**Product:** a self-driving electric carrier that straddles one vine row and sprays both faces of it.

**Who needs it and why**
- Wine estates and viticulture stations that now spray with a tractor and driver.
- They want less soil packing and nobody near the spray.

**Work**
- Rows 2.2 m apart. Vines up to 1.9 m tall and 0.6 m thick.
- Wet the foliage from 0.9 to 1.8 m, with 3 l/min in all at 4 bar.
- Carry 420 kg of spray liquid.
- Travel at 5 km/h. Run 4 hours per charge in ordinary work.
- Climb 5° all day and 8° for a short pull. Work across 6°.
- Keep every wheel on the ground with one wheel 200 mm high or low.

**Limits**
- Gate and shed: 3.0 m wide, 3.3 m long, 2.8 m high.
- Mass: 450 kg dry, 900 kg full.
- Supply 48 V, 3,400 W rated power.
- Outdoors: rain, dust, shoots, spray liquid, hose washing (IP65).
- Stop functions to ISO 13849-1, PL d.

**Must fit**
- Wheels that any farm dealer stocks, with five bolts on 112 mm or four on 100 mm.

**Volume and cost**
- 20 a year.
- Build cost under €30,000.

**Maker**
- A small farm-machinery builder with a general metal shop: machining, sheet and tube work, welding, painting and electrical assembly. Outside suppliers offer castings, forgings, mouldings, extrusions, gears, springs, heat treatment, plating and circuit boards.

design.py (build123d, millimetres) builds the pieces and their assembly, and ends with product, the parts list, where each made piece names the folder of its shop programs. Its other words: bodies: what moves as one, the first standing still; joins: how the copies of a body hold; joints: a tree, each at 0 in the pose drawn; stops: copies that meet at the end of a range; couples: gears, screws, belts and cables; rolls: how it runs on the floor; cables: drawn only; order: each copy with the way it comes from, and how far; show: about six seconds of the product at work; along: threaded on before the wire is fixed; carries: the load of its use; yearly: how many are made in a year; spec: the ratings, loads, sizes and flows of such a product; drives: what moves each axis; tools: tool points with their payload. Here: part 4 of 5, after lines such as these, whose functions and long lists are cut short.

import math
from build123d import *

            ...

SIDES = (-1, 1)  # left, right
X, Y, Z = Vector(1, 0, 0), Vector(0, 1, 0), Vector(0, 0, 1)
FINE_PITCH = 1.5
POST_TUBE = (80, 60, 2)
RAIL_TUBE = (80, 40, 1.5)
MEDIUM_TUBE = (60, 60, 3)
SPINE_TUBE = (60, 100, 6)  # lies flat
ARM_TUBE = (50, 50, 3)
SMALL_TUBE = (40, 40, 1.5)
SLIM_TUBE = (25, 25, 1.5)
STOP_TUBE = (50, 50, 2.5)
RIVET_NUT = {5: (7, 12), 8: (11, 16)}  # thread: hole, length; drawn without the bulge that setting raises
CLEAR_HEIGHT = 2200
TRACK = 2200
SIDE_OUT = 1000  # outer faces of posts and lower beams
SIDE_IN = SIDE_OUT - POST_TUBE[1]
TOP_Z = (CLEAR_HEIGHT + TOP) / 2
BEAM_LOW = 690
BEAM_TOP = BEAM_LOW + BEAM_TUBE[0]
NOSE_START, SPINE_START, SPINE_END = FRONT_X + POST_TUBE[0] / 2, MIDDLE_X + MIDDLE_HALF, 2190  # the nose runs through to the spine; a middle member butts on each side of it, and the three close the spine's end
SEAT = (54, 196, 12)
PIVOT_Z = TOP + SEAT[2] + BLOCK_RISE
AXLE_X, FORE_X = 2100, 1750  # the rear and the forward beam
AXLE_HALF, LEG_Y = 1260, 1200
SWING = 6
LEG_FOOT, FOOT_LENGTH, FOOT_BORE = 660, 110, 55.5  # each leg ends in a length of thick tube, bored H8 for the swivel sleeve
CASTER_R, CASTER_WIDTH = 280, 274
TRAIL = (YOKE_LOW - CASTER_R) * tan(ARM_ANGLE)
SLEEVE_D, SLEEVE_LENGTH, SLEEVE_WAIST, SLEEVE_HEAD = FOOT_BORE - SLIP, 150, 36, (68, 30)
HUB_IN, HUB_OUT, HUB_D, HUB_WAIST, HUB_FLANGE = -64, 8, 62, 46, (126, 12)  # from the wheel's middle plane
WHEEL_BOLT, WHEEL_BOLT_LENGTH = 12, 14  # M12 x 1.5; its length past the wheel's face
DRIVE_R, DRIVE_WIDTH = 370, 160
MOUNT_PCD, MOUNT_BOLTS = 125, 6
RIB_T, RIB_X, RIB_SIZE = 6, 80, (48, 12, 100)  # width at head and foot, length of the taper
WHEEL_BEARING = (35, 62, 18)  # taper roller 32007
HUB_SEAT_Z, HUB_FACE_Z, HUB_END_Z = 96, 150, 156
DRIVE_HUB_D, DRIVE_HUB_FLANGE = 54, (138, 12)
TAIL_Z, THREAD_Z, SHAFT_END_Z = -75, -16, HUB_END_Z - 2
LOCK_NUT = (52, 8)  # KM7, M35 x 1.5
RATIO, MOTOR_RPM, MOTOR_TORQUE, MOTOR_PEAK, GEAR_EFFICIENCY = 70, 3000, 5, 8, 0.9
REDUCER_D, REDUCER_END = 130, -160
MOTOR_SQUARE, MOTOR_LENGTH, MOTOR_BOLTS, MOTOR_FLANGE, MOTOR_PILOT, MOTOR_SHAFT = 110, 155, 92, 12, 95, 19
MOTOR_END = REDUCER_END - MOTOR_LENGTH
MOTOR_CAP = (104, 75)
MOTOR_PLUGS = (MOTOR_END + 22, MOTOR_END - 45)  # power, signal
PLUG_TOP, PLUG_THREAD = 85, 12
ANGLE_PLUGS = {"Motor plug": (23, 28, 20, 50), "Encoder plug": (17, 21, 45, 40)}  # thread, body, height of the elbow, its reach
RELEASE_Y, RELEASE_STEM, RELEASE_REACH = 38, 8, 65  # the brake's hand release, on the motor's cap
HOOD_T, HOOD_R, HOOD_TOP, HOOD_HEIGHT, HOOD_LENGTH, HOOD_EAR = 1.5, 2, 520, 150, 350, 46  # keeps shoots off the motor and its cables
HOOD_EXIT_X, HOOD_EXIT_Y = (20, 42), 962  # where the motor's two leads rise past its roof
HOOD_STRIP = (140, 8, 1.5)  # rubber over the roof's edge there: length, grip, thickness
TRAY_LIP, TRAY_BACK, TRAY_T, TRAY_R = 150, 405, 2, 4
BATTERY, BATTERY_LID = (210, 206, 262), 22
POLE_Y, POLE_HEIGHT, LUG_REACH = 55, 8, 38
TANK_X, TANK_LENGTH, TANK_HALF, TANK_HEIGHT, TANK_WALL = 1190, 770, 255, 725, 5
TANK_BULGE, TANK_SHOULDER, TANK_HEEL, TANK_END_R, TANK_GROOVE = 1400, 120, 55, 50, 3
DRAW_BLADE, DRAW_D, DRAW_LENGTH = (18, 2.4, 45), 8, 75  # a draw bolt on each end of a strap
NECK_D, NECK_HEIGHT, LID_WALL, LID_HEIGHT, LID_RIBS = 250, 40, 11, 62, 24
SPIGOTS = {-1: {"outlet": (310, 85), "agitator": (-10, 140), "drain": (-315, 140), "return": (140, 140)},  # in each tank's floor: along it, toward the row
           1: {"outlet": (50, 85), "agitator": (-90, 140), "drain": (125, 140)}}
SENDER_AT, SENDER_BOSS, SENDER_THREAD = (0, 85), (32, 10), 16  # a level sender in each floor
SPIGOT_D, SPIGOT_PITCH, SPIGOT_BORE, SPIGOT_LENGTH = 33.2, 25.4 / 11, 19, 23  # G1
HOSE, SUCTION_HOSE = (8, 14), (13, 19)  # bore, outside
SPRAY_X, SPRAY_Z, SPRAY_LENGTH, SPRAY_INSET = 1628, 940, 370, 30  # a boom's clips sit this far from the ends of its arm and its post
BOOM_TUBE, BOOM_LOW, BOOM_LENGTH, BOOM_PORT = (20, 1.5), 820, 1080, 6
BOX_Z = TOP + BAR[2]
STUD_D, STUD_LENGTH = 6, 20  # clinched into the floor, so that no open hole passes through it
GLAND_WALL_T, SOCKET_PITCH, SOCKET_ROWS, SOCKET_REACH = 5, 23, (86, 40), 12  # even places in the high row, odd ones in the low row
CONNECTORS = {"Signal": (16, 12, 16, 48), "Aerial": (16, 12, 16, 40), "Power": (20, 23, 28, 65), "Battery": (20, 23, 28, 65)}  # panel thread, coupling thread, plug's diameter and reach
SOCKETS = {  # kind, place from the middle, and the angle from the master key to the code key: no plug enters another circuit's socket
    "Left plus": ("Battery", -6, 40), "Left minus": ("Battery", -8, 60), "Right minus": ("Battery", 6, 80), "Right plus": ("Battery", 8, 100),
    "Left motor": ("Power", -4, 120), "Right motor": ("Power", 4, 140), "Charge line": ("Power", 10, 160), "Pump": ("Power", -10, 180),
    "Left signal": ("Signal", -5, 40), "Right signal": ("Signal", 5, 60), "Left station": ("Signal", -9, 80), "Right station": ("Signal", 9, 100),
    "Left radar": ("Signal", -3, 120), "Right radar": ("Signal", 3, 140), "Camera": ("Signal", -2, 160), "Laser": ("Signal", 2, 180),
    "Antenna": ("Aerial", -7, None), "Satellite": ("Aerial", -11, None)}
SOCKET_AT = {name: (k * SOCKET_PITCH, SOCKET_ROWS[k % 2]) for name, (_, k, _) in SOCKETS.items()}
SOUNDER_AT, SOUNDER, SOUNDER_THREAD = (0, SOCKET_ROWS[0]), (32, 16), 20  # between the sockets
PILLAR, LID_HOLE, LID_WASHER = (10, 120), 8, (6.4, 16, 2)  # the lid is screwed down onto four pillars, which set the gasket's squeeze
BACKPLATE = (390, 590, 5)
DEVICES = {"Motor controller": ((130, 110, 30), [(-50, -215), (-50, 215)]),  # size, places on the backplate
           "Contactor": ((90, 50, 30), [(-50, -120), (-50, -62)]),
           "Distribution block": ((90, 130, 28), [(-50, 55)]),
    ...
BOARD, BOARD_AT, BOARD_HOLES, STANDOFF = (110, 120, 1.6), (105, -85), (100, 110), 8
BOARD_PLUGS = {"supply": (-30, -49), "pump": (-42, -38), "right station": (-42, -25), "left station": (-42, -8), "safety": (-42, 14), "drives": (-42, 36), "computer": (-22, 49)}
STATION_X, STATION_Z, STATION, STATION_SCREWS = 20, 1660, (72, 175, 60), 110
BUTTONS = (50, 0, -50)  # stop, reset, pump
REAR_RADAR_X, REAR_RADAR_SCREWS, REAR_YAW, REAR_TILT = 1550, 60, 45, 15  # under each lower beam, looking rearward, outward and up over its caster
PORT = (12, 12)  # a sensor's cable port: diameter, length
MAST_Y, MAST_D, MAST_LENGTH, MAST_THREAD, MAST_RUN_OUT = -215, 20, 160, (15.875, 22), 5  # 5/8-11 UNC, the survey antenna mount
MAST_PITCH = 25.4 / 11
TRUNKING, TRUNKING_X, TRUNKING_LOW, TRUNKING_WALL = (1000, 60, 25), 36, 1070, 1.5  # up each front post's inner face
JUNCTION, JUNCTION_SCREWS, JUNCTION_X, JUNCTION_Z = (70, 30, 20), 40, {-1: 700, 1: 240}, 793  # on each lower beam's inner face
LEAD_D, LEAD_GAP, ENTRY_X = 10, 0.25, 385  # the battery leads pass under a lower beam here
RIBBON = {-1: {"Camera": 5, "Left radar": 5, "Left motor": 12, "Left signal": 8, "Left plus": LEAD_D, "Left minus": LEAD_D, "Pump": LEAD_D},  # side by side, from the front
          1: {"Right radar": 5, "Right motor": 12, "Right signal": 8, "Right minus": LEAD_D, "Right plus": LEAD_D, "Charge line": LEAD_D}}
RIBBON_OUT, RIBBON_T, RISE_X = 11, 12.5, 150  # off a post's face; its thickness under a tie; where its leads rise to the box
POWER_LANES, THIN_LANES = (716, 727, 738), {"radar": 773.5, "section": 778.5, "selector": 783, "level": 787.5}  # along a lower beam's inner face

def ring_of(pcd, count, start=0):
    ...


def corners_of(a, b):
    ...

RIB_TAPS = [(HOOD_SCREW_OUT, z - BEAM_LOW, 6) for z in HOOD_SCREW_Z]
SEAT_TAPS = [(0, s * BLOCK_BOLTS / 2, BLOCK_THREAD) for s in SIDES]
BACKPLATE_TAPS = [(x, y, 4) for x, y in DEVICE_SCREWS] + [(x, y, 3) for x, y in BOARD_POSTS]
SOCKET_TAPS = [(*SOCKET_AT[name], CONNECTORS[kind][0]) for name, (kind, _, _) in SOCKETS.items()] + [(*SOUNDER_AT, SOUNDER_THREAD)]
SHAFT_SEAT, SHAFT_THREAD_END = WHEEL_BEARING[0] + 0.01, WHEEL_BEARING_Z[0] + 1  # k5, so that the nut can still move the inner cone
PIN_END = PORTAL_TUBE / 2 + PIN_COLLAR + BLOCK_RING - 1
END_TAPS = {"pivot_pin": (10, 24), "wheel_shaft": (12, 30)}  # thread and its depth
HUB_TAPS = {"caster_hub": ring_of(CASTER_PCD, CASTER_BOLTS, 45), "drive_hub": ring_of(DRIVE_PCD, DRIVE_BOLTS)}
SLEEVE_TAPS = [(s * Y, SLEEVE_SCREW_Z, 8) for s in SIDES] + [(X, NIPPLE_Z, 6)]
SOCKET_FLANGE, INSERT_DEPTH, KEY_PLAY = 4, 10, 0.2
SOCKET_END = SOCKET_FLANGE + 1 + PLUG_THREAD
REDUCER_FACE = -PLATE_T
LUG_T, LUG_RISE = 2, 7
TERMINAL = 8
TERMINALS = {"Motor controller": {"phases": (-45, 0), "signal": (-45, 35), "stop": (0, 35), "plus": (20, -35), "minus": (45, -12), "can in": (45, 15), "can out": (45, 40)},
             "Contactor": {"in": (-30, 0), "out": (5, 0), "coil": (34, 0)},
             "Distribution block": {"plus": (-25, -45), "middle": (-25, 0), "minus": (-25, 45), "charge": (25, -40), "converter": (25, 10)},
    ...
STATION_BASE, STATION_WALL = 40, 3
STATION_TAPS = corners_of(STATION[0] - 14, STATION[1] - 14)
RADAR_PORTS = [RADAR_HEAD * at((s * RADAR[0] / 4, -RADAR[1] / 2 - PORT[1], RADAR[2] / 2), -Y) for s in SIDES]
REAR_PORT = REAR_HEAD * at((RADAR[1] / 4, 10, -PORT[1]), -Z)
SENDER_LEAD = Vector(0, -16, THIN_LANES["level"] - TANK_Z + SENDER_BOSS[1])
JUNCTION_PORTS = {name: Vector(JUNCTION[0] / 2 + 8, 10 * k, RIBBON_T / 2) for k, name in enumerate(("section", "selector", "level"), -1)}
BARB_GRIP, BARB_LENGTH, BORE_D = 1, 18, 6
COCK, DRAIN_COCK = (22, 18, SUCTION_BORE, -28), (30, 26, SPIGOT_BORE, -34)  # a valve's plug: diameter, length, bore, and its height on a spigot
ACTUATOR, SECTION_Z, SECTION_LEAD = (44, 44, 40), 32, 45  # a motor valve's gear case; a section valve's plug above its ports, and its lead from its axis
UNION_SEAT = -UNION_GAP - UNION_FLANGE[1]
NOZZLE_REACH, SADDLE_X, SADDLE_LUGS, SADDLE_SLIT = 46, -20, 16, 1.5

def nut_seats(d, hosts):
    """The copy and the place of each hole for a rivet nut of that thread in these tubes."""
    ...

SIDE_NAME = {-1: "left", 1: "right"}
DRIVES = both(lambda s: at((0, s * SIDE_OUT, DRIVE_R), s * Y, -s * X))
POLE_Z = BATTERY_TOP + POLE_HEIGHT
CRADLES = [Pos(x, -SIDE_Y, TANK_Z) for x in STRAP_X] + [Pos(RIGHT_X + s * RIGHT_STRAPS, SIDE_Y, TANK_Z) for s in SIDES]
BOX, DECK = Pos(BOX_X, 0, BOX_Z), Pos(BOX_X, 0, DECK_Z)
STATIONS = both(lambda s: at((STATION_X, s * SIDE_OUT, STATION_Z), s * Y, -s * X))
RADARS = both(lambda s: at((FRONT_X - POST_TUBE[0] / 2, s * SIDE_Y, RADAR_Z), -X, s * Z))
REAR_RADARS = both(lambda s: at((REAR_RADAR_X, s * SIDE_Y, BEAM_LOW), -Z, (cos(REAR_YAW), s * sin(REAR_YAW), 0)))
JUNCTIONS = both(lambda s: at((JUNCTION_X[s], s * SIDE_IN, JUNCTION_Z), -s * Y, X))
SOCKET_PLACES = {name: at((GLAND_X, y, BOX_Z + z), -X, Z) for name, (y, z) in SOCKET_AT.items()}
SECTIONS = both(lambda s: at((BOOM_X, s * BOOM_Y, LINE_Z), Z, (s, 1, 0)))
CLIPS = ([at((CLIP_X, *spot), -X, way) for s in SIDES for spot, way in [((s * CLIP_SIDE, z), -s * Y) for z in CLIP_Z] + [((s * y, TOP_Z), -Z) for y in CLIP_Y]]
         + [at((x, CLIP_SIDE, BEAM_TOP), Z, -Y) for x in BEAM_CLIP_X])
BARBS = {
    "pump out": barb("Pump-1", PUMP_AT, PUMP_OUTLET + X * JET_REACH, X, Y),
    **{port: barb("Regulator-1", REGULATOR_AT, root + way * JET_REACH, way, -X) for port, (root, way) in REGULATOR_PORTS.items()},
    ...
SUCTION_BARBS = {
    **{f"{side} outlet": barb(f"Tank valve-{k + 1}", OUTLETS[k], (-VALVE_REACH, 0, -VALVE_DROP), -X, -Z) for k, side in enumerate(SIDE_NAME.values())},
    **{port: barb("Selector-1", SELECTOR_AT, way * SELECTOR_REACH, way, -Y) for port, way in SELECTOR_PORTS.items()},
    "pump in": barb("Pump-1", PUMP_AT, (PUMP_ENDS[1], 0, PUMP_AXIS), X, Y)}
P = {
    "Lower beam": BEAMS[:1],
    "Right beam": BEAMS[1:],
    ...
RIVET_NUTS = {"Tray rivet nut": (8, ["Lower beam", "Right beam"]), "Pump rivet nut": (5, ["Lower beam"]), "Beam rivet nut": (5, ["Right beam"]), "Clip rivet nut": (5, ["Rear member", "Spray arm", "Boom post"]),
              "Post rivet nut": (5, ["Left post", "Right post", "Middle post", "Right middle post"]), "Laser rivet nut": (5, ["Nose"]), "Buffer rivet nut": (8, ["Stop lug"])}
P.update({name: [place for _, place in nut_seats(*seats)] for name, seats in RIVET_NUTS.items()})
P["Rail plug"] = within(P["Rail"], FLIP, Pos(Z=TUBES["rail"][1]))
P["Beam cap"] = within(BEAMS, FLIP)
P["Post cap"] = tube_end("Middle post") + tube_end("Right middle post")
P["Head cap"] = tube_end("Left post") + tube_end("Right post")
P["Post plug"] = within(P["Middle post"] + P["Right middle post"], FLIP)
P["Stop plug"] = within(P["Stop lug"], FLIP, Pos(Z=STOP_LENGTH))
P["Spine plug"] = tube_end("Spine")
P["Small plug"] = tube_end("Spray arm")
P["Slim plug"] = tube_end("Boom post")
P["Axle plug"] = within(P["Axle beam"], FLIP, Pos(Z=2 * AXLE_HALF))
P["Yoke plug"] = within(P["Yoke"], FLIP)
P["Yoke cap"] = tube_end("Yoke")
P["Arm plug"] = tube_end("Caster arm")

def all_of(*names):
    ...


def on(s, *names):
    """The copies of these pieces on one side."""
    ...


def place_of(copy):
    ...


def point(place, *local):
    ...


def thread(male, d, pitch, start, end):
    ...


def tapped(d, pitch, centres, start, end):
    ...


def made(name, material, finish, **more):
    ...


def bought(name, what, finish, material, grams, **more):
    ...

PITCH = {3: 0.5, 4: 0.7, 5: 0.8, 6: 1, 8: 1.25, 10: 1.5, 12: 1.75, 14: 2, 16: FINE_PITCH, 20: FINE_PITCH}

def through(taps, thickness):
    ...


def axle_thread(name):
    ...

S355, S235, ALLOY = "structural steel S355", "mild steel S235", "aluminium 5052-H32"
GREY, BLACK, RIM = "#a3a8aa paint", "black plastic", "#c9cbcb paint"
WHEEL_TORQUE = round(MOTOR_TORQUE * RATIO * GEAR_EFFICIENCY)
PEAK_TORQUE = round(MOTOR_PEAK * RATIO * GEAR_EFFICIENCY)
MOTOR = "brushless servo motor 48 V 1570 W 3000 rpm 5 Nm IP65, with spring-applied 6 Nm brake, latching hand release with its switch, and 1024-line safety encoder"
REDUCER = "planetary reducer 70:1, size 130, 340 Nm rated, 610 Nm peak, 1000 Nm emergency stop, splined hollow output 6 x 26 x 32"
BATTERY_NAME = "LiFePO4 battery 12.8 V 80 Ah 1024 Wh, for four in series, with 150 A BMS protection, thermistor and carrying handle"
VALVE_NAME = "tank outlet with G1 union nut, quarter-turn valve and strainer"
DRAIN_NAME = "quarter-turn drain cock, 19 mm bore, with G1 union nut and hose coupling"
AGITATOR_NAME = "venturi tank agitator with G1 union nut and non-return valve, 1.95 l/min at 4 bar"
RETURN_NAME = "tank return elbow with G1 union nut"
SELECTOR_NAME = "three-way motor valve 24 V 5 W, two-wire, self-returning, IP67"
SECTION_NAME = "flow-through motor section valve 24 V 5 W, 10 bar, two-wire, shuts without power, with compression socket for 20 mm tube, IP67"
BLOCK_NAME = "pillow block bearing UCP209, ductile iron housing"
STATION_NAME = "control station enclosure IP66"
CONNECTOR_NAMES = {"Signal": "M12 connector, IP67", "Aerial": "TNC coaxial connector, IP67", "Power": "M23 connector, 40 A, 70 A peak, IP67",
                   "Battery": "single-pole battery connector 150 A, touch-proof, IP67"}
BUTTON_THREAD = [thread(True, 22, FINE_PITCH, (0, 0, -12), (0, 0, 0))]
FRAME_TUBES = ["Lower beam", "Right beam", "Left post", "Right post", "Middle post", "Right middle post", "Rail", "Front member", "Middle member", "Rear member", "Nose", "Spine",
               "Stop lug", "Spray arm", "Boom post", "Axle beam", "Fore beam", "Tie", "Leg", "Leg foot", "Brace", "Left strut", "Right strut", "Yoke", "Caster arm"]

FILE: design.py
# Screws in tapped steel and aluminium get medium threadlocker, the drive flanges get flange sealant, and the taper rollers are packed with grease.
STANDARD = {"Pin bolt": "ISO4017 M10x25", "Block bolt": "ISO4017 M14x35", "Mount bolt": "ISO4017 M10x40", "Hub bolt": "ISO4017 M12x35",
            "Tray bolt": "ISO4017 M8x20", "Pole bolt": "ISO4017 M8x12", "Motor screw": "ISO4762 M8x25",
            **{f"{unit} screw": "ISO4762 M5x12" for unit in ("Pump", "Selector", "Regulator", "Clip", "Switch", "Station", "Camera", "Radar", "Laser", "Junction")}, "Trunking screw": "ISO7380 M5x12",
            "Station lid screw": "ISO4762 M4x16", "Nozzle screw": "ISO4762 M4x16", "Device screw": "ISO4762 M4x8", "Board screw": "ISO4762 M3x6", "Sleeve screw": "ISO7380 M8x12", "Lid screw": "ISO7380 M6x16",
            "Hood screw": "ISO7380 M6x10", "Stud": "STUD M6x20", "Stud nut": "ISO7040 M6", "Stud washer": "ISO7089 M6", "Strap washer": "ISO7089 M8",
            "Block washer": "ISO7089 M14", "Swivel nut": "ISO7040 M20", "Axle nut": "ISO7040 M20", "Strap nut": "ISO7040 M8",
            "Swivel washer": "ISO7089 M20", "Axle washer": "ISO7089 M20", "Hub inner ring": "BEARING 6205", "Hub outer ring": "BEARING 6205"}
PLUGS = {"Rail plug": RAIL_TUBE, "Post plug": POST_TUBE, "Spine plug": SPINE_TUBE, "Small plug": SMALL_TUBE, "Axle plug": MEDIUM_TUBE, "Yoke plug": MEDIUM_TUBE, "Arm plug": ARM_TUBE,
         "Stop plug": STOP_TUBE, "Slim plug": SLIM_TUBE}


def tank_threads(s):
    return ([thread(True, NECK_D, 6, (0, 0, TANK_HEIGHT + NECK_HEIGHT), (0, 0, TANK_HEIGHT + 8))] + tapped(SENDER_THREAD, FINE_PITCH, [SENDER_AT], -SENDER_BOSS[1], 1)
            + [thread(True, SPIGOT_D, SPIGOT_PITCH, (x, y, -SPIGOT_LENGTH), (x, y, -TANK_GROOVE - 2)) for x, y in SPIGOTS[s].values()])


def plug_seat(name, z):
    """The coupling thread of a socket on the motor."""
    return [thread(True, ANGLE_PLUGS[name][0], 1, (0, PLUG_TOP, z), (0, PLUG_TOP - PLUG_THREAD, z))]


def connector(name):
    kind, _, code = SOCKETS[name]
    panel, coupling, d, reach = CONNECTORS[kind]
    what = CONNECTOR_NAMES[kind] + (f", keyed at {code} degrees" if code else "")
    return {**bought(f"{name} socket", f"{what}: panel socket M{panel} x 1.5 with its leads", "nickel", "brass C360", 2 * coupling,
                     threads=[thread(True, panel, FINE_PITCH, (0, 0, 0), (0, 0, -SOCKET_REACH)), thread(True, coupling, 1, (0, 0, SOCKET_END), (0, 0, SOCKET_FLANGE))]),
            **bought(f"{name} plug", f"{what}: cable plug with cord grip", BLACK, "PA6-GF30 V0", round(d * reach / 35), threads=tapped(coupling, 1, [(0, 0)], SOCKET_FLANGE + 1, SOCKET_END))}


pieces = {}
for entry in [
    *[made(name, S355, GREY) for name in FRAME_TUBES + ["Motor plate", "Joint plate", "Axle doubler", "Fore doubler", "Tow eye", "Tank bearer", "Box bar"]],
    made("Motor rib", S355, GREY, threads=through(RIB_TAPS, RIB_T)),
    *[made(name, S235, GREY) for name in ("Knee", "Foot gusset", "Arm gusset", "Beam cap", "Post cap")],
    made("Pivot seat", S355, GREY, threads=through(SEAT_TAPS, SEAT[2])),
    made("Mast", S355, GREY, threads=[thread(True, MAST_THREAD[0], MAST_PITCH, (0, 0, MAST_LENGTH + MAST_THREAD[1]), (0, 0, MAST_LENGTH + 4))]),
    made("Pivot pin", S355, GREY, threads=tapped(10, PITCH[10], [(0, 0)], PIN_END, PIN_END - END_TAPS["pivot_pin"][1])),
    made("Kingpin", "alloy steel 42CrMo4", GREY, threads=axle_thread("kingpin")),
    made("Stub axle", S355, GREY, threads=axle_thread("stub_axle")),
    made("Swivel sleeve", "aluminium 6061-T6", "aluminium", threads=[thread(False, d, PITCH[d], way * SLEEVE_D / 2 + Z * z, way * SLEEVE_WAIST / 2 + Z * z) for way, z, d in SLEEVE_TAPS]),
    made("Caster hub", "steel C45", "zinc steel", threads=tapped(WHEEL_BOLT, FINE_PITCH, HUB_TAPS["caster_hub"], 0, -HUB_FLANGE[1])),
    made("Hub spacer", "stainless steel 304", "stainless steel"),
    made("Spray boom", "stainless steel 316", "stainless steel"),
    made("Bearing housing", "aluminium 6061-T6", "aluminium"),
    made("Wheel shaft", "alloy steel 42CrMo4", "blackened steel", threads=[thread(True, WHEEL_BEARING[0], FINE_PITCH, (0, 0, THREAD_Z), (0, 0, SHAFT_THREAD_END))]
         + tapped(12, PITCH[12], [(0, 0)], SHAFT_END_Z, SHAFT_END_Z - END_TAPS["wheel_shaft"][1])),
    made("Drive hub", "steel C45", "zinc steel", threads=tapped(WHEEL_BOLT, FINE_PITCH, HUB_TAPS["drive_hub"], HUB_FACE_Z, HUB_FACE_Z - DRIVE_HUB_FLANGE[1])),
    *[made(name, S355, "zinc steel") for name in ("Hub washer", "Pin washer")],
    made("Motor hood", ALLOY, "black paint"),
    *[made(name, ALLOY, GREY) for name in ("Tray", "Tray cheek", "Box body", "Box end", "Box lid")],
    made("Gland wall", ALLOY, GREY, threads=through(SOCKET_TAPS, GLAND_WALL_T)),
    made("Backplate", ALLOY, "aluminium", threads=through(BACKPLATE_TAPS, BACKPLATE[2])),
    *[made(name, "foam", "black foam") for name in ("Lid gasket", "Battery pad")],
    made("Tank pad", "rubber EPDM", "black rubber"),
    made("Tank strap", "steel DC01", "#4b4e47 paint", flexible=True),
    made("Board", "FR4", "green plastic"),
    *[made(name, S235, GREY) for name in ("Head cap", "Yoke cap")],
    made("Mitre plate", S355, GREY),
    {name: {"bought": size, "finish": "steel" if size.startswith("BEARING") else "zinc steel"} for name, size in STANDARD.items()},
    {"Station gland": {"bought": "GLAND M16", "finish": BLACK}},
    *[connector(name) for name in SOCKETS],
    *[bought(name, f"keyed angle plug M{d} with cord grip, IP67", BLACK, "PA6-GF30 V0", 3 * d, threads=tapped(d, 1, [(0, 0)], 1 - PLUG_THREAD, 0)) for name, (d, *_) in ANGLE_PLUGS.items()],
    *[bought(name, "wheel bolt M12 x 1.5 with 60 degree cone seat, class 10.9", "zinc steel", "bolt steel 23MnB4", 48, threads=[thread(True, WHEEL_BOLT, FINE_PITCH, (0, 0, 0), (0, 0, -WHEEL_BOLT_LENGTH))])
      for name in ("Wheel bolt", "Caster bolt")],
    bought("Strap bolt", "weld-on spade bolt M8 x 75", "#4b4e47 paint", S235, 42, threads=[thread(True, DRAW_D, PITCH[DRAW_D], (0, 0, -DRAW_LENGTH), (0, 0, -8))]),
    bought("Stop buffer", "rubber buffer 50 x 20 with M8 stud", "black rubber", "rubber NR", 80, threads=[thread(True, 8, PITCH[8], (0, 0, 0), (0, 0, -RIVET_NUT[8][1]))]),
    *[bought(name, f"ribbed tube plug {w} x {h}", BLACK, "LDPE", round(w * h / 250)) for name, (w, h, _) in PLUGS.items()],
    *[bought(name, f"flush rivet nut M{d}", "zinc steel", S235, d - 3, threads=tapped(d, PITCH[d], [(0, 0)], 0, -RIVET_NUT[d][1])) for name, (d, _) in RIVET_NUTS.items()],
    bought("Trunking", "cable trunking 60 x 25, UV-stable", "#a3a8aa plastic", "PVC", 220),
    bought("Trunking lid", "snap-on lid for cable trunking 60 x 25", "#a3a8aa plastic", "PVC", 135),
    bought("Junction box", "moulded junction box 24 V 4 A, one lead in and three out, IP67", BLACK, "PA6-GF30 V0", 60),
    {"Sealing washer": {"bought": "NYLON M5", "finish": "white plastic"}},
    bought("Pillar", "hexagon spacer M6 x 120, female-female", "aluminium", "aluminium 6061-T6", 25,
           threads=tapped(STUD_D, PITCH[STUD_D], [(0, 0)], 0, STUD_LENGTH) + tapped(STUD_D, PITCH[STUD_D], [(0, 0)], PILLAR[1], PILLAR[1] - STUD_LENGTH)),
    bought("Tray washer", "large plain washer ISO 7093-1, 8.4 x 24 x 2", "zinc steel", "steel DC01", 6),
    bought("Lid washer", "bonded sealing washer 6.4 x 16", "stainless steel", "stainless steel 304", 2),
    *[bought(name, f"stepless ear clamp for a {hose[1]} mm hose", "stainless steel", "stainless steel 304", 2) for name, hose in (("Hose clamp", HOSE), ("Suction clamp", SUCTION_HOSE))],
    bought("Hose clip", f"rubber-lined twin pipe clip {HOSE[1]} and {SUCTION_HOSE[1]} mm", "zinc steel", "steel DC01", 15),
    bought("Boom clip", f"rubber-lined P-clip {BOOM_TUBE[0]} mm, DIN 3016", "zinc steel", "steel DC01", 10),
    bought("Clip spacer", "spacer 5.3 x 12 x 3", "stainless steel", "stainless steel 304", 2),
    bought("Boom cap", f"press-fitting end cap for {BOOM_TUBE[0]} mm tube, 16 bar", "stainless steel", "stainless steel 316", 25),
    bought("Pole cap", "insulating cap for an M8 terminal bolt", "black rubber", "rubber EPDM", 4),
    bought("Hood strip", f"rubber edging for {HOOD_T} mm sheet, {HOOD_STRIP[0]} mm long", "black rubber", "rubber EPDM", 6),
    *[bought(name, "cable tie 4.8 mm", BLACK, "PA6", 3, flexible=True) for name in ("Top tie", "Beam tie", "Arm tie")],
    bought("Block housing", BLOCK_NAME, GREY, "ductile iron", 1550),
    bought("Block insert", BLOCK_NAME, "steel", "bearing steel 100Cr6", 700),
    *[bought(name, "taper roller bearing 32005 X, 25 x 47 x 15", "steel", "bearing steel 100Cr6", grams) for name, grams in (("Upper cone", 75), ("Upper cup", 40))],
    *[bought(name, "taper roller bearing 32006 X, 30 x 55 x 17", "steel", "bearing steel 100Cr6", grams) for name, grams in (("Lower cone", 115), ("Lower cup", 55))],
    *[bought(name, "taper roller bearing 32007 X, 35 x 62 x 18", "steel", "bearing steel 100Cr6", grams) for name, grams in (("Wheel cone", 150), ("Wheel cup", 75))],
    bought("Swivel seal", "double-lip shaft seal 38 x 55 x 7", "black rubber", "rubber NBR", 16),
    bought("Wheel seal", "double-lip shaft seal 45 x 62 x 8", "black rubber", "rubber NBR", 22),
    bought("Lock nut", "slotted nut KM7, DIN 981, M35 x 1.5", "steel", "steel C45", 65, threads=tapped(WHEEL_BEARING[0], FINE_PITCH, [(0, 0)], 0, LOCK_NUT[1])),
    bought("Tab washer", "tab washer MB7, DIN 5406", "steel", "steel DC01", 10),
    bought("Dust cap", "snap-in hub dust cap 52", "#b9bcbd plastic", "PP", 12),
    bought("Grease nipple", "grease nipple DIN 71412 A M6", "zinc steel", S235, 3, threads=[thread(True, 6, 1, (0, 0, 0), (0, 0, -5.5))]),
    bought("Drive rim", "drive wheel: 17 inch steel rim, 5 x 112, with 740 x 160 lug tyre", RIM, "steel DC01", 7000),
    bought("Drive tyre", "drive wheel: 17 inch steel rim, 5 x 112, with 740 x 160 lug tyre", "black rubber", "rubber NR", 8000),
    bought("Caster rim", "caster wheel: 10 x 8 steel rim, 4 x 100, with 22 x 11-10 knobbly tyre", RIM, "steel DC01", 3300),
    bought("Caster tyre", "caster wheel: 10 x 8 steel rim, 4 x 100, with 22 x 11-10 knobbly tyre", "black rubber", "rubber NR", 6500),
    bought("Reducer case", REDUCER, "dark grey paint", "aluminium A356", 5900, threads=tapped(10, PITCH[10], ring_of(MOUNT_PCD, MOUNT_BOLTS), REDUCER_FACE, REDUCER_FACE - 18)
           + tapped(8, PITCH[8], corners_of(MOTOR_BOLTS, MOTOR_BOLTS), REDUCER_END, REDUCER_END + 18)),
    bought("Reducer output", REDUCER, "steel", "alloy steel 42CrMo4", 2100),
    bought("Reducer input", REDUCER, "steel", "alloy steel 42CrMo4", 700),
    bought("Motor stator", MOTOR, "black paint", "aluminium 6063-T6", 4200, threads=plug_seat("Motor plug", MOTOR_PLUGS[0])),
    bought("Motor cap", MOTOR, "black paint", "aluminium A380", 290, threads=plug_seat("Encoder plug", MOTOR_PLUGS[1])),
    *[bought(name, MOTOR, finish, material, grams) for name, finish, material, grams in (
        ("Motor rotor", "steel", "steel C45", 1850), ("Brake magnet", "zinc steel", S235, 950), ("Brake disc", "dark grey plastic", "bakelite", 70),
        ("Brake lever", "#b3231b paint", S235, 80), ("Brake switch", BLACK, "PBT-GF30", 5), ("Encoder", BLACK, "PBT-GF30", 60), ("Encoder disc", "steel", "stainless steel 304", 10))],
    bought("Battery case", BATTERY_NAME, "#d9893a plastic", "ABS V0", 8000),
    bought("Battery cover", BATTERY_NAME, BLACK, "ABS V0", 600, threads=tapped(8, PITCH[8], [(0, s * POLE_Y) for s in SIDES], BATTERY[2] + POLE_HEIGHT, BATTERY[2] + POLE_HEIGHT - 14)),
    bought("Pole fuse", "battery terminal fuse 58 V 125 A, in its holder", "#b3231b plastic", "copper", 60),
    bought("Cable lug", "insulated cable lug 25 mm2, M8", "#8e1f1a plastic", "copper", 14),
    bought("Lashing", "lashing strap 25 mm with cam buckle", "black fabric", "fabric", 70, flexible=True),
    bought("Isolator", "lockable battery isolator switch 48 V 200 A, surface mount with two glands, IP66", "#b3231b plastic", "PA6-GF30 V0", 240),
    bought("Charge socket", "keyed charging connector 48 V 50 A, surface mount with gland and rubber cover", "#2850a0 plastic", "PC V0", 70),
    bought("Motor controller", "brushless motor controller 48 V 40 A, 70 A peak, with settable power limit, CAN, encoder input, two-channel safe torque off and safe brake output", "aluminium", "aluminium A380", 600),
    bought("Contactor", "main contactor 48 V 150 A, 24 V coil, with mirror contact and precharge relay", BLACK, "PA6-GF30 V0", 380),
    bought("Distribution block", "distribution block 48 V 150 A, three studs and two fused ways", BLACK, "PA6-GF30 V0", 330),
    bought("Pump fuse", "fuse holder with blade fuse 58 V 10 A", BLACK, "PA6-GF30 V0", 25),
    bought("Converter", "DC-DC converter 48 V to 24 V 240 W", "aluminium", "aluminium A380", 450),
    bought("Computer", "fanless navigation computer 24 V 25 W, with inertial sensor", "dark grey paint", "aluminium 6063-T6", 650),
    bought("Router", "LTE telemetry router with RTK satellite receiver 24 V 5 W", "aluminium", "aluminium 6063-T6", 200),
    bought("Safety controller", "safety controller 24 V 6 W, PL e, with pulsed two-channel inputs, speed and direction monitor for two encoders, two 4-20 mA inputs, radar bus, "
           "monitored reset and contactor feedback", "#d8b520 plastic", "PC V0", 330),
    bought("Sounder", "panel sounder 24 V 1 W, 100 dB, M20, IP67", BLACK, "PA6", 25, threads=[thread(True, SOUNDER_THREAD, FINE_PITCH, (0, 0, 0), (0, 0, -SOCKET_REACH))]),
    bought("Spacer post", "hexagon spacer M3 x 8, male-female", "brass", "brass C360", 2, threads=[thread(True, 3, PITCH[3], (0, 0, 0), (0, 0, -4))] + tapped(3, PITCH[3], [(0, 0)], STANDOFF, STANDOFF - 6)),
    bought("Station base", STATION_NAME + ", base", "#d5d5d2 plastic", "PC V0", 120, threads=tapped(4, PITCH[4], STATION_TAPS, STATION_BASE, STATION_BASE - 14)
           + [thread(False, 16, FINE_PITCH, (0, s * STATION[1] / 2, STATION_BASE / 2), (0, s * (STATION[1] / 2 - STATION_WALL), STATION_BASE / 2)) for s in SIDES]),
    bought("Station lid", STATION_NAME + ", lid with three 22 mm holes", "#d5d5d2 plastic", "PC V0", 90),
    bought("Stop lid", STATION_NAME + ", lid with one 22 mm hole", "#d5d5d2 plastic", "PC V0", 92),
    bought("Stop button", "emergency stop switch 22 mm, latching, two NC contacts 24 V 6 A", "#a01c1c plastic", "PA6", 60, threads=BUTTON_THREAD),
    bought("Reset button", "push button switch 22 mm, NO contact 24 V 6 A", "#3a2a2c plastic", "PA6", 35, threads=BUTTON_THREAD),
    bought("Pump switch", "latching push button switch 22 mm, 24 V 6 A", "#6e1c1c plastic", "PA6", 35, threads=BUTTON_THREAD),
    bought("Button nut", "ring nut M22 x 1.5", BLACK, "PA6", 3, threads=tapped(22, FINE_PITCH, [(0, 0)], -STATION_WALL, -STATION_WALL - 5)),
    bought("Camera", "USB row camera 5 V 2 W, IP67", BLACK, "aluminium A380", 160),
    bought("Radar", "safety radar sensor 60 GHz, 24 V 3 W, PL d, field set to 45 x 40 degrees, on a foot angled 10 degrees, IP67", BLACK, "PBT-GF30", 170),
    bought("Rear radar", "safety radar sensor 60 GHz, 24 V 3 W, PL d, field set to 110 x 20 degrees, on a hanging foot, IP67", BLACK, "PBT-GF30", 170),
    bought("Level sender", "hydrostatic level sender 0 to 100 mbar, 24 V 4-20 mA, M16 with seal, IP67", "stainless steel", "stainless steel 316", 60,
           threads=[thread(True, SENDER_THREAD, FINE_PITCH, (0, 0, 0), (0, 0, SENDER_BOSS[1] + 4))]),
    bought("Laser", "dome laser scanner 360 x 90 degrees, 24 V 8 W, Ethernet, IP67", "#1c2a78 plastic", "PC", 420),
    bought("Satellite antenna", "satellite antenna, 5/8-11 UNC socket", BLACK, "ASA", 170, threads=tapped(MAST_THREAD[0], MAST_PITCH, [(0, 0)], MAST_RUN_OUT, MAST_THREAD[1] + 2)),
    bought("Stub antenna", "LTE stub antenna with magnet foot", "dark grey plastic", "ASA", 40),
    bought("Tank", "rotomoulded sprayer tank 250 l", "#dedcd6 plastic", "HDPE", 12000, threads=tank_threads(-1)),
    bought("Right tank", "rotomoulded sprayer tank 170 l", "#dedcd6 plastic", "HDPE", 9000, threads=tank_threads(1)),
    bought("Tank lid", f"tank screw lid {NECK_D} with breather", "#e0402a plastic", "PP", 550, threads=tapped(NECK_D, 6, [(0, 0)], 0, 8 - NECK_HEIGHT)),
    *[bought(name, unit, BLACK, "PP", grams) for name, unit, grams in (
        ("Tank valve", VALVE_NAME, 200), ("Drain cock", DRAIN_NAME, 90), ("Agitator", AGITATOR_NAME, 40), ("Return elbow", RETURN_NAME, 30),
        ("Selector", SELECTOR_NAME, 330), ("Selector core", SELECTOR_NAME, 10), ("Section valve", SECTION_NAME, 270), ("Section core", SECTION_NAME, 10))],
    *[bought(name, unit, "#b3231b plastic", "PP", 20) for name, unit in (("Valve lever", VALVE_NAME), ("Drain lever", DRAIN_NAME))],
    *[bought(name, unit, BLACK, "PP", 15, threads=tapped(SPIGOT_D, SPIGOT_PITCH, [(0, 0)], UNION_SEAT + 19, 0))
      for name, unit in (("Valve nut", VALVE_NAME), ("Drain nut", DRAIN_NAME), ("Agitator nut", AGITATOR_NAME), ("Return nut", RETURN_NAME))],
    bought("Union gasket", "flat gasket 19 x 30 x 2.5 for a G1 union", "black rubber", "rubber EPDM", 1),
    bought("Pump", "brushless diaphragm pump 48 V 220 W, 10 l/min to 6 bar, self-priming to 2.5 m, with 24 V run input, soft start limited to 6 A and bypass safety valve", BLACK, "PP", 3000),
    bought("Regulator", "sprayer control manifold with adjustable relief valve 1 to 6 bar and pressure gauge", BLACK, "PP", 450),
    bought("Nozzle", f"saddle nozzle body for {BOOM_TUBE[0]} mm tube, with anti-drip valve and 80 degree hollow-cone tip, 0.45 l/min at 4 bar", "dark grey plastic", "PP", 35,
           threads=[thread(False, 4, PITCH[4], (SADDLE_X, -SADDLE_SLIT / 2, 0), (SADDLE_X, -SADDLE_LUGS / 2, 0))]),
]:
    pieces.update(entry)

FRONT_POST, STRUT = {-1: "Left post-1", 1: "Right post-1"}, {-1: "Left strut-1", 1: "Right strut-1"}
BEAM, MIDDLE_POST = {-1: "Lower beam-1", 1: "Right beam-1"}, {-1: "Middle post-1", 1: "Right middle post-1"}
bodies = {"frame": ["Spine-1"],
          "portal": all_of("Axle beam", "Axle doubler", "Fore beam", "Fore doubler", "Tie", "Mitre plate", "Pivot pin", "Leg", "Leg foot", "Brace", "Left strut", "Right strut", "Axle plug", "Block insert", "Pin washer", "Pin bolt",
                           "Swivel sleeve", "Lower cup", "Upper cup", "Swivel seal", "Sleeve screw", "Grease nipple")}
joints = [{"name": "pendulum", "type": "hinge", "on": "frame", "moves": "portal", "at": [AXLE_X, 0, PIVOT_Z], "axis": [1, 0, 0], "range": [-SWING, SWING], "holds_by": "load"}]
VALVES = {"selector": ("Selector-1", "Selector core-1", 0),  # body, plug, and the plug's height in the body
          **{f"{side} {valve}": (f"{body}-{k}", f"{plug}-{k}", z) for k, side in enumerate(SIDE_NAME.values(), 1) for valve, body, plug, z in (
              ("outlet", "Tank valve", "Valve lever", COCK[3]), ("drain", "Drain cock", "Drain lever", DRAIN_COCK[3]), ("section", "Section valve", "Section core", SECTION_Z))}}
for name, (body, plug, z) in VALVES.items():
    bodies[f"{name} plug"] = [plug]
    joints.append({"name": name, "type": "hinge", "on": "frame", "moves": f"{name} plug", "at": list(point(place_of(body), 0, 0, z)),
                   "axis": [round(v, 4) + 0.0 for v in -Plane(place_of(body)).y_dir], "range": [0, 90], "holds_by": [body, plug]})
couples, drives = [], []
for s, side in SIDE_NAME.items():
    bodies[f"{side} wheel"] = on(s, "Wheel shaft", "Wheel cone", "Lock nut", "Tab washer", "Drive hub", "Hub washer", "Hub bolt", "Drive rim", "Drive tyre", "Wheel bolt", "Reducer output")
    bodies[f"{side} rotor"] = on(s, "Motor rotor", "Brake disc", "Encoder disc", "Reducer input")
    bodies[f"{side} brake lever"] = on(s, "Brake lever")
    bodies[f"{side} caster"] = on(s, "Yoke", "Kingpin", "Caster arm", "Arm gusset", "Stub axle", "Yoke cap", "Yoke plug", "Arm plug", "Lower cone", "Upper cone", "Swivel washer", "Swivel nut", "Hub inner ring", "Hub spacer", "Axle washer", "Axle nut")
    bodies[f"{side} caster wheel"] = on(s, "Caster hub", "Hub outer ring", "Dust cap", "Caster rim", "Caster tyre", "Caster bolt")
    joints += [{"name": f"{side} wheel", "type": "hinge", "on": "frame", "moves": f"{side} wheel", "at": [0, s * TRACK / 2, DRIVE_R], "axis": [0, 1, 0]},
               {"name": f"{side} rotor", "type": "hinge", "on": "frame", "moves": f"{side} rotor", "at": [0, s * (SIDE_OUT + REDUCER_END), DRIVE_R], "axis": [0, 1, 0]},
               {"name": f"{side} brake release", "type": "hinge", "on": "frame", "moves": f"{side} brake lever", "at": list(point(DRIVES[s > 0], 0, RELEASE_Y, MOTOR_END - MOTOR_CAP[1])),
                "axis": [0, s, 0], "range": [0, 90], "holds_by": on(s, "Motor cap", "Brake lever")},
               {"name": f"{side} swivel", "type": "hinge", "on": "portal", "moves": f"{side} caster", "at": [AXLE_X, s * LEG_Y, LEG_FOOT], "axis": [0, 0, 1]},
               {"name": f"{side} caster wheel", "type": "hinge", "on": f"{side} caster", "moves": f"{side} caster wheel", "at": [AXLE_X + TRAIL, s * LEG_Y, CASTER_R], "axis": [0, 1, 0]}]
    couples.append({"follows": f"{side} rotor", "drive": f"{side} wheel", "ratio": RATIO, "between": on(s, "Reducer input", "Reducer output"), "unit": True})
    drives.append({"joint": f"{side} wheel", "by": on(s, "Motor stator", "Motor rotor"), "rated": WHEEL_TORQUE, "peak": PEAK_TORQUE, "speed": round(MOTOR_RPM * 6 / RATIO), "brake": True})


def joined(how, one, *others):
    return [[one, other, how] for other in others]


joins = [  # steel is MAG welded and aluminium TIG welded, all before painting; the draw bolts are spot welded to their straps
    *joined("weld", "Spine-1", *all_of("Nose", "Middle member", "Rear member", "Joint plate", "Pivot seat")),
    *joined("weld", "Nose-1", *all_of("Front member", "Middle member", "Box bar")), *[[member, rail, "weld"] for member, rail in zip(all_of("Middle member"), all_of("Rail"))],
    *joined("weld", "Front member-1", *all_of("Left post", "Right post", "Knee", "Mast")),
    *joined("weld", "Axle beam-1", "Pivot pin-2", *all_of("Axle doubler", "Tie", "Leg", "Brace")),
    *joined("weld", "Fore beam-1", "Pivot pin-1", *all_of("Fore doubler", "Mitre plate")),
    *joined("weld", "Box body-1", "Gland wall-1", "Box end-1"),
    *[[f"Tank strap-{k // 2 + 1}", bolt, "weld"] for k, bolt in enumerate(all_of("Strap bolt"))],
    *joined("press", "Box body-1", *all_of("Stud")),
    *[[cap, bolt, "press"] for cap, bolt in zip(all_of("Pole cap"), all_of("Pole bolt"))],
    *joined("glue", "Box lid-1", "Lid gasket-1"),
    *[[host, clamp, "crimp"] for (host, _), clamp in zip([*BARBS.values(), *SUCTION_BARBS.values()], all_of("Hose clamp", "Suction clamp"))],
    *[[host, nut, "crimp"] for name, seats in RIVET_NUTS.items() for (host, _), nut in zip(nut_seats(*seats), all_of(name))],
    *joined("press", "Spine-1", "Spine plug-1"), *joined("press", "Axle beam-1", *all_of("Axle plug")),
    *joined("magnet", "Rail-1", "Stub antenna-1"),
    *joined("tie", "Front member-1", *all_of("Top tie")),
    *[[arm, plug, "press"] for arm, plug in zip(all_of("Spray arm", "Boom post"), all_of("Small plug", "Slim plug"))],
    *[[pad, seat, "glue"] for pad, seat in zip(all_of("Tank pad", "Battery pad", "Hood strip"), all_of("Tank bearer", "Tray cheek", "Motor hood"))],
]
for k, s in enumerate(SIDES, 1):
    joins += [
        *joined("weld", BEAM[s], FRONT_POST[s], MIDDLE_POST[s], *on(s, "Motor plate", "Motor rib", "Foot gusset", "Beam cap", "Tow eye", "Tank bearer")),
        *joined("weld", FRONT_POST[s], *on(s, "Rail", "Knee", "Foot gusset", "Head cap")),
        *joined("weld", MIDDLE_POST[s], *on(s, "Spray arm", "Rail", "Rear member", "Post cap")), *joined("weld", f"Spray arm-{k}", f"Boom post-{k}"),
        *joined("weld", f"Rear member-{k}", f"Stop lug-{k}", *all_of("Joint plate")), *joined("press", f"Stop lug-{k}", *on(s, "Stop plug")),
        *joined("weld", f"Motor plate-{k}", *on(s, "Motor rib")),
        *joined("weld", f"Leg-{k}", f"Leg foot-{k}", f"Brace-{k}", STRUT[s]), *joined("weld", f"Tie-{k}", f"Mitre plate-{k}", STRUT[s]),
        *joined("weld", f"Yoke-{k}", *on(s, "Kingpin", "Caster arm", "Arm gusset", "Yoke cap")), *joined("weld", f"Caster arm-{k}", *on(s, "Stub axle", "Arm gusset")),
        *joined("weld", f"Tray-{k}", *on(s, "Tray cheek")),
        *joined("press", f"Rail-{k}", *on(s, "Rail plug")),
        *joined("press", MIDDLE_POST[s], f"Post plug-{k}"),
        *joined("crimp", f"Spray boom-{k}", *on(s, "Section valve", "Boom cap")), *joined("clamp", f"Spray boom-{k}", *on(s, "Nozzle", "Boom clip")),
        *joined("press", f"Yoke-{k}", *on(s, "Yoke plug")), *joined("press", f"Caster arm-{k}", f"Arm plug-{k}"),
        *joined("press", f"Swivel sleeve-{k}", *on(s, "Lower cup", "Upper cup", "Swivel seal")),
        *joined("press", f"Caster hub-{k}", *on(s, "Hub outer ring")), *joined("snap", f"Caster hub-{k}", f"Dust cap-{k}"),
        *joined("press", f"Bearing housing-{k}", *on(s, "Wheel cup", "Wheel seal")), *joined("press", f"Wheel shaft-{k}", *on(s, "Wheel cone")),
        *joined("snap", f"Trunking-{k}", f"Trunking lid-{k}"), *joined("tie", BEAM[s], *on(s, "Beam tie")), *joined("tie", f"Spray arm-{k}", f"Arm tie-{k}"),
        *joined("tie", f"Lashing-{k}", f"Tray-{k}"), *joined("rests", f"Tray-{k}", *on(s, "Battery case")),
    ]


# ---------------------------------------------------------------- order of assembly
def put(copies, way, travel):
    return {"put": [copies] if isinstance(copies, str) else copies, "from": [round(v, 4) for v in Vector(way)], "travel": travel}


def first(*copies):
    return {"put": list(copies)}


def group(name, *steps):
    return {"group": name, "steps": list(steps)}


def axial(copies, travel):
    """Each copy comes in along its own z axis, as a screw, nut or plug does; those that come the same way share a step."""
    ways = {}
    for copy in copies:
        ways.setdefault(tuple(round(v, 4) + 0.0 for v in Plane(place_of(copy)).z_dir), []).append(copy)
    return [put(some, way, travel) for way, some in ways.items()]


def side_frame(k, s):
    return [group(f"side frame {k}", first(BEAM[s]), put(FRONT_POST[s], Z, 60), put(MIDDLE_POST[s], X, 60), put(f"Motor plate-{k}", -Z, 60),
                  put(on(s, "Motor rib"), -s * Y, 80), put(f"Foot gusset-{k}", -X, 120), put(f"Spray arm-{k}", -s * Y, 60), put(f"Rail-{k}", s * Y, 60),
                  *axial(on(s, "Beam cap", "Post cap", "Head cap"), 20), *axial(on(s, "Tow eye"), 20), put(on(s, "Tank bearer"), Z, 60)),
            put(f"@side frame {k}", s * Y, 400), put(f"Knee-{k}", X, 80), put(f"Boom post-{k}", Z, 60)]


def boom(k, s):
    low, high = on(s, "Boom clip")
    heights = sorted((round(place_of(copy).position.Z), copy) for copy in (*on(s, "Nozzle"), high))
    return [group(f"boom {k}", first(f"Spray boom-{k}"), put(low, -Z, SPRAY_Z - BOOM_LOW + 20), put(on(s, "Section valve", "Section core"), -Z, 40),
                  *[put(copy, Z, BOOM_LOW + BOOM_LENGTH + 20 - z) for z, copy in heights], put(f"Boom cap-{k}", Z, 40), *axial(on(s, "Nozzle screw"), 30)),
            put(f"Clip spacer-{k}", X, 20), put(f"@boom {k}", X, 60)]

def caster(k, s):
    """Both cups are pressed into the loose sleeve on the bench; the upper cone follows over the kingpin."""
    inner, outer = zip(on(s, "Hub inner ring"), on(s, "Hub outer ring"))
    return [group(f"swivel {k}", first(f"Swivel sleeve-{k}"), put(f"Upper cup-{k}", Z, 40), put(on(s, "Lower cone", "Lower cup"), -Z, 40), put(f"Swivel seal-{k}", -Z, 20)),
            group(f"caster hub {k}", first(f"Caster hub-{k}"), put(list(inner), -s * Y, 30), put(f"Hub spacer-{k}", s * Y, 70), put(list(outer), s * Y, 40)),
            group(f"caster {k}", first(f"Yoke-{k}"), put(f"Kingpin-{k}", Z, 100), put(f"Caster arm-{k}", -Z, 60), put(f"Arm gusset-{k}", -X, 60), put(f"Stub axle-{k}", s * Y, 90),
                  *axial(on(s, "Yoke cap", "Yoke plug", "Arm plug"), 20), put(f"@swivel {k}", Z, 200), put(f"Upper cone-{k}", Z, 60), *axial(on(s, "Swivel washer"), 50), *axial(on(s, "Swivel nut"), 50),
                  put(f"@caster hub {k}", s * Y, 120), *axial(on(s, "Axle washer"), 50), *axial(on(s, "Axle nut"), 50), put(f"Dust cap-{k}", s * Y, 50)),
            put(f"@caster {k}", -Z, 200), *axial(on(s, "Sleeve screw", "Grease nipple"), 30),
            put(on(s, "Caster rim", "Caster tyre"), s * Y, 220), *axial(on(s, "Caster bolt"), 130)]


def wheel_drive(k, s):
    inner, outer = zip(on(s, "Wheel cone"), on(s, "Wheel cup"))
    return [group(f"wheel bearing {k}", first(f"Bearing housing-{k}"), put(list(outer), s * Y, 40), put(f"Wheel seal-{k}", s * Y, 20), put(f"Wheel shaft-{k}", s * Y, 180),
                  put(list(inner), -s * Y, 100), put(f"Tab washer-{k}", -s * Y, 80), put(f"Lock nut-{k}", -s * Y, 80)),
            put(f"@wheel bearing {k}", s * Y, 90), put(on(s, "Reducer case", "Reducer output", "Reducer input"), -s * Y, 80), *axial(on(s, "Mount bolt"), 180),
            put(on(s, "Motor stator", "Motor rotor", "Brake magnet", "Brake disc", "Encoder", "Encoder disc", "Motor cap", "Brake lever", "Brake switch"), -s * Y, 60), *axial(on(s, "Motor screw"), 260),
            *axial(on(s, *ANGLE_PLUGS), 30), group(f"hood {k}", first(f"Motor hood-{k}"), put(f"Hood strip-{k}", s * Y, 20)), put(f"@hood {k}", -s * Y, 420), *axial(on(s, "Hood screw"), 30),
            put(f"Drive hub-{k}", s * Y, 70), put(f"Hub washer-{k}", s * Y, 20), *axial(on(s, "Hub bolt"), 50),
            put(on(s, "Drive rim", "Drive tyre"), s * Y, 180), *axial(on(s, "Wheel bolt"), 50)]


def tray(k, s):
    return [group(f"tray {k}", first(f"Tray-{k}"), put(on(s, "Tray cheek"), Z, 420), *axial(on(s, "Battery pad"), 30)),
            put(f"@tray {k}", s * Y, 260), *axial(on(s, "Tray washer"), 240), *axial(on(s, "Tray bolt"), 240)]


def station(k, s):
    lid, buttons = ("Station lid-1", ["Stop button-1", "Reset button-1", "Pump switch-1"]) if s < 0 else ("Stop lid-1", ["Stop button-2"])
    return [put(f"Station base-{k}", s * Y, 60), *axial(on(s, "Sealing washer"), 60), *axial(on(s, "Station screw", "Station gland"), 60),
            group(f"station lid {k}", first(lid), put(buttons, s * Y, 70), put(all_of("Button nut")[:-1] if s < 0 else all_of("Button nut")[-1:], -s * Y, 60)),
            put(f"@station lid {k}", s * Y, 60), *axial(on(s, "Station lid screw"), 50)]


def spray_tank(k, s):
    return [group(f"tank {k}", first("Tank-1" if s < 0 else "Right tank-1"), put(f"Tank lid-{k}", Z, 50)), {"put": [f"@tank {k}"], "path": [[0, 0, 40], [0, s * 600, 0]]}]


def strap(k):
    bolts = all_of("Strap bolt")[2 * k - 2:2 * k]
    return [group(f"strap {k}", first(f"Tank strap-{k}"), *[put(bolt, s * Y, 20) for s, bolt in zip(SIDES, bolts)]), {"put": [f"@strap {k}"], "in_place": "opened"}]


def batteries(k, s):
    """The fore battery goes in at the back of the tray, clear of the tank's straps, and slides forward."""
    lift = [[0, 0, TRAY_LIP + 2], [0, s * 260, 0]]
    return [*[{"put": list(pair), "path": path} for pair, path in zip(zip(on(s, "Battery case"), on(s, "Battery cover")), ([[150, 0, 0], *lift], lift))],
            {"put": [f"Lashing-{k}"], "in_place": "tied"}, put(on(s, "Pole fuse", "Cable lug"), Z, 40), *axial(on(s, "Pole bolt"), 40), *axial(on(s, "Pole cap"), 20)]


def each_side(steps):
    return [step for k, s in enumerate(SIDES, 1) for step in steps(k, s)]


order = [
    first("Nose-1"), *axial(all_of("Middle member"), 60), put("Spine-1", X, 60), put("Front member-1", -X, 60), *axial(all_of("Rear member"), 60), put(all_of("Stop lug"), -Z, 60),
    *axial(all_of("Joint plate", "Pivot seat", "Box bar", "Mast"), 60),
    *each_side(side_frame),
    *axial(all_of(*RIVET_NUTS), 30), *axial(all_of("Rail plug", "Post plug", "Spine plug", "Stop plug", "Small plug", "Slim plug", "Stop buffer"), 30),
    group("portal", first("Axle beam-1"), *axial(all_of("Axle doubler"), 20), put("Pivot pin-2", X, 130), put(all_of("Tie"), -X, 60), put(all_of("Mitre plate"), -X, 60), put("Fore beam-1", -X, 60),
          *axial(all_of("Fore doubler"), 20), put("Pivot pin-1", X, 130), put(all_of("Leg"), -Z, 60), put(all_of("Leg foot"), -Z, 60),
          *each_side(lambda k, s: [put(STRUT[s], -X, 150), put(f"Brace-{k}", X, 80)]), *axial(all_of("Axle plug"), 20),
          *[put([f"Block housing-{k}", f"Block insert-{k}"], X, 60) for k in (1, 2)], *axial(all_of("Pin washer"), 20), *axial(all_of("Pin bolt"), 40)),
    {"put": ["@portal"], "path": [[0, 0, 30], [600, 0, 0]]}, *axial(all_of("Block washer"), 100), *axial(all_of("Block bolt"), 100),
    *each_side(caster), *each_side(wheel_drive), *each_side(tray),
    put(all_of("Isolator", "Charge socket"), Y, 30), *axial(all_of("Switch screw"), 80),
    group("box", first("Box body-1"), put(all_of("Stud")[:4], Z, 30), put(all_of("Stud")[4:], -Z, 30), put("Gland wall-1", -X, 30), put("Box end-1", X, 30),
          *axial(all_of("Sounder", *[f"{name} socket" for name in SOCKETS]), 30)),
    group("electrics", first("Backplate-1"), put(all_of(*DEVICES, "Spacer post"), Z, 60), put(all_of("Device screw"), Z, 60), put("Board-1", Z, 60), put(all_of("Board screw"), Z, 60)),
    put("@box", Z, 200), put("@electrics", Z, 200), *axial(all_of("Stud washer", "Pillar"), 150), *axial(all_of("Stud nut"), 150),
    group("lid", first("Box lid-1"), put("Lid gasket-1", -Z, 50)), put("@lid", Z, 60), *axial(all_of("Lid washer"), 30), *axial(all_of("Lid screw"), 30),
    *axial(all_of(*[f"{name} plug" for name in SOCKETS]), 30), *each_side(station),
    *axial(all_of("Camera", "Radar", "Rear radar", "Laser", "Satellite antenna", "Stub antenna", "Trunking", "Junction box"), 40),
    put("Pump-1", Y, 40), put("Regulator-1", Y, 220), put(all_of("Selector", "Selector core"), Y, 40),
    *axial(all_of("Camera screw", "Radar screw", "Laser screw", "Pump screw", "Selector screw", "Regulator screw", "Trunking screw", "Junction screw"), 120),
    *axial(all_of("Hose clip"), 30), *axial(all_of("Clip screw")[:len(CLIPS)], 60), *each_side(boom), *axial(all_of("Clip screw")[len(CLIPS):], 60),
    put(all_of("Tank pad"), Z, 30), *each_side(spray_tank),
    put(all_of("Union gasket", "Level sender"), -Z, 20), *[put(all_of(*unit), -Z, way) for unit, way in (
        (("Tank valve", "Valve lever", "Valve nut"), 30), (("Drain cock", "Drain lever", "Drain nut"), 30), (("Agitator", "Agitator nut"), 80), (("Return elbow", "Return nut"), 50))],
    *[step for k in range(1, len(CRADLES) + 1) for step in strap(k)], *axial(all_of("Strap washer"), 30), *axial(all_of("Strap nut"), 30),
    *axial(all_of("Hose clamp", "Suction clamp"), 25),
    *each_side(batteries), {"put": all_of("Top tie", "Beam tie", "Arm tie"), "in_place": "tied"}, *axial(all_of("Trunking lid"), 30),
]


# ---------------------------------------------------------------- cables and hoses
def cable(d, finish, *corners):
    """A run on the frame along straight lines between these corners, each rounded to 3.2 diameters."""
    corners = [Vector(c) for c in corners]
    ways = [(b - a).normalized() for a, b in zip(corners, corners[1:])]
    run = [(corners[0], ways[0])]
    for corner, before, after in zip(corners[1:], ways, ways[1:]):
        if (turn := before.get_angle(after)) > 0.5:
            back = 3.2 * d * tan(turn / 2)
            run += [(corner - before * back, before), (corner + after * back, after)]
    run.append((corners[-1], ways[-1]))
    return {"d": d, "finish": finish, "through": [["frame", [round(v, 2) for v in p], [round(v, 4) for v in way]] for p, way in run]}


CABLE_Z = BOX_Z + SOCKET_ROWS[0]
HOP_Z, LUG_Z, THIN_D = CABLE_Z + 18, POLE_Z + LUG_RISE, 4
LANE_Y, RIBBON_Y, RIBBON_Z = SIDE_IN - RIBBON_T / 2, SIDE_IN - RIBBON_OUT, CLEAR_HEIGHT - RIBBON_T / 2  # leads along a lower beam, up a front post, under the front member
POST_REAR, POST_LANE, SPRAY_LOW = NOSE_START + 9, NOSE_START - 8, SPRAY_Z - (SMALL_TUBE[0] + THIN_D) / 2 - LEAD_GAP
RUBBER, RED, GREY_HOSE = "black rubber", "#9c1f1a rubber", "#30343a rubber"


def terminal(name, which, k=0):
    size, places = DEVICES[name]
    return point(DECK, places[k][0] + TERMINALS[name][which][0], places[k][1] + TERMINALS[name][which][1], size[2] + TERMINAL)


def socket(which):
    return point(P["Board"][0], *BOARD_PLUGS[which], BOARD[2])


def to_plug(name):
    """The last of a run, into its plug on the front of the box."""
    end = point(SOCKET_PLACES[name], 0, 0, CONNECTORS[SOCKETS[name][0]][3])
    return [(RISE_X, end.Y, end.Z), end]


def inside(name, d, finish, end):
    """A socket's lead in the box, over the units and down onto a terminal."""
    start = point(SOCKET_PLACES[name], 0, 0, -SOCKET_REACH)
    rise = [start + X * 25, (start.X + 60, start.Y, CABLE_Z)] if start.Z < CABLE_Z - 1 else [start + X * 35]
    return cable(d, finish, start, *rise, (end.X, end.Y, CABLE_Z), end)


def lane_x(s, name):
    """A lead's place in its ribbon, whose rear edge lies at the trunking's rear wall."""
    names = list(RIBBON[s])
    behind = sum(RIBBON[s][other] + LEAD_GAP for other in names[names.index(name):])
    return TRUNKING_X + TRUNKING[1] / 2 - TRUNKING_WALL - behind + RIBBON[s][name] / 2


def under_member(s, name, y):
    """From y along the front member's underside, then rearward and up to its plug; the rearmost lead leaves the ribbon first."""
    x, end_y = lane_x(s, name), SOCKET_AT[name][0]
    return [(x, s * y, RIBBON_Z), (x, end_y, RIBBON_Z), (RISE_X, end_y, RIBBON_Z), *to_plug(name)]


def ribbon_lead(s, name, finish, z, *before):
    """Along these corners, then from height z up the trunking and over to the box."""
    return cable(RIBBON[s][name], finish, *before, (lane_x(s, name), s * RIBBON_Y, z), *under_member(s, name, RIBBON_Y))


def power_lead(s, name, finish, x, *before):
    """Along these corners, then from x forward along a lower beam to the ribbon; the lowest lead goes farthest."""
    z = POWER_LANES[list(RIBBON[s])[-len(POWER_LANES):].index(name)]
    return ribbon_lead(s, name, finish, BEAM_TOP + 90, *before, (x, s * LANE_Y, z), (lane_x(s, name), s * LANE_Y, z))


def under_beam(s, x, y):
    """From y outside a lower beam to its inner face."""
    return [(x, y, LUG_Z), (x, s * LANE_Y, LUG_Z)]


def along_member(s, name, d, z):
    """Under the ties on the front member's rear face, and on to its plug."""
    x, end_y = NOSE_START + d / 2 + LEAD_GAP, SOCKET_AT[name][0]
    return [(x, s * (SIDE_IN - 130), z), (x, end_y, z), (RISE_X, end_y, z), *to_plug(name)]


def out_of(place, reach=30):
    """The mouth of a port, and a point straight out from it."""
    return [place.position, point(place, 0, 0, reach)]


def sprayer_lead(s, name, x, *after):
    """From a junction box along its beam to x, and on along these corners."""
    start, z = Vector(JUNCTION_X[s], s * LANE_Y, JUNCTION_Z) + X * JUNCTION_PORTS[name].X + Z * JUNCTION_PORTS[name].Y, THIN_LANES[name]
    return cable(THIN_D, RUBBER, start, start + X * 15, (start.X + 70, start.Y, z), (x, start.Y, z), *after)


def hop(d, finish, start, end):
    return cable(d, finish, start, (start.X, start.Y, HOP_Z), (end.X, end.Y, HOP_Z), end)


def side_cables(k, s):
    side, name = SIDE_NAME[s], SIDE_NAME[s].capitalize()
    plus_end, minus_end = (terminal("Distribution block", stud) for stud in (("middle", "minus") if s < 0 else ("plus", "middle")))
    stop, level = point(STATIONS[k], 0, BUTTONS[0], STATION_BASE / 2), point(P["Level sender"][k], *SENDER_LEAD)
    lowest = point(STATIONS[k], 0, BUTTONS[-1] if s < 0 else BUTTONS[0], STATION_BASE / 2)
    radar_on, radar_in = (out_of(RADARS[k] * port) for port in RADAR_PORTS[::s])
    section = point(SECTIONS[k], 0, SECTION_LEAD, SECTION_Z + ACTUATOR[1] / 2)
    motor_ends = [point(P[plug][k], reach, 0, height) for plug, (_, _, height, reach) in ANGLE_PLUGS.items()]
    return [cable(LEAD_D, RED, *[point(P["Cable lug"][3 * k + i], LUG_REACH, 0, LUG_RISE) for i in (0, 1)]),
            *[ribbon_lead(s, f"{name} {lead}", RUBBER, BEAM_LOW - 25, end, (x, s * HOOD_EXIT_Y, end.Z), (x, s * HOOD_EXIT_Y, HOOD_TOP + 40))
              for lead, end, x in zip(("motor", "signal"), motor_ends, HOOD_EXIT_X)],
            ribbon_lead(s, f"{name} radar", RUBBER, TRUNKING_LOW - 15, *radar_in),
            cable(5, RUBBER, *radar_on, (POST_LANE + 3, s * (RIBBON_Y - 15), BEAM_TOP + 90),
                  *[(x, s * y, THIN_LANES["radar"]) for x, y in ((POST_LANE + 3, LANE_Y - 10), (POST_LANE + 25, LANE_Y - 10), (POST_LANE + 38, LANE_Y), (REAR_RADAR_X - 70, LANE_Y))],
                  (REAR_RADAR_X - 70, s * LANE_Y, BEAM_LOW), *out_of(REAR_RADARS[k] * REAR_PORT)[::-1]),
            cable(8, RUBBER, stop + Z * 10.5, stop + Z * 100, (POST_REAR, s * (SIDE_OUT + 12), STATION_Z + 230), (POST_REAR, s * (SIDE_IN - 5), CLEAR_HEIGHT - 30),
                  *along_member(s, f"{name} station", 8, TOP_Z - 4)),
            cable(8, RUBBER, lowest - Z * 10.5, (lowest.X, lowest.Y, STATION_Z - 180), (POST_REAR, s * (SIDE_OUT + 12), STATION_Z - 400), (POST_REAR, s * LANE_Y, STATION_Z - 520),
                  (POST_LANE, s * LANE_Y, STATION_Z - 600), (POST_LANE, s * LANE_Y, JUNCTION_Z), point(JUNCTIONS[k], -JUNCTION[0] / 2 - PORT[1], 0, RIBBON_T / 2)),
            sprayer_lead(s, "level", level.X, level),
            sprayer_lead(s, "section", SPRAY_X, (SPRAY_X, s * LANE_Y, SPRAY_LOW), (section.X, section.Y, SPRAY_LOW), section),
            inside(f"{name} plus", LEAD_D, RED, plus_end),
            inside(f"{name} minus", LEAD_D, RUBBER, minus_end),
            inside(f"{name} motor", 12, RUBBER, terminal("Motor controller", "phases", k)),
            inside(f"{name} signal", 6, RUBBER, terminal("Motor controller", "signal", k)),
            inside(f"{name} signal", 4, RUBBER, terminal("Safety controller", f"{side} wheel")),
            inside(f"{name} radar", 5, RUBBER, terminal("Safety controller", f"{side} radar")),
            inside(f"{name} station", 5, RUBBER, terminal("Safety controller", f"{side} stop")),
            inside(f"{name} station", 4, RUBBER, socket(f"{side} station")),
            hop(7, RED, terminal("Contactor", "out", 1), terminal("Motor controller", "plus", k)),
            hop(7, RUBBER, terminal("Distribution block", "minus"), terminal("Motor controller", "minus", k)),
            hop(4, RUBBER, terminal("Safety controller", f"{side} drive"), terminal("Motor controller", "stop", k)),
            hop(4, RUBBER, terminal("Safety controller", "contactors"), terminal("Contactor", "coil", k))]


def hose(start, end, *corners):
    """From the root of one barb to the root of another."""
    ends = [point({**BARBS, **SUCTION_BARBS}[name][1], 0, 0, -BARB_LENGTH) for name in (start, end)]
    return cable((SUCTION_HOSE if start in SUCTION_BARBS else HOSE)[1], GREY_HOSE, ends[0], *corners, ends[1])


def past(name, reach):
    """Straight on from a barb's tip."""
    return point({**BARBS, **SUCTION_BARBS}[name][1], 0, 0, reach)
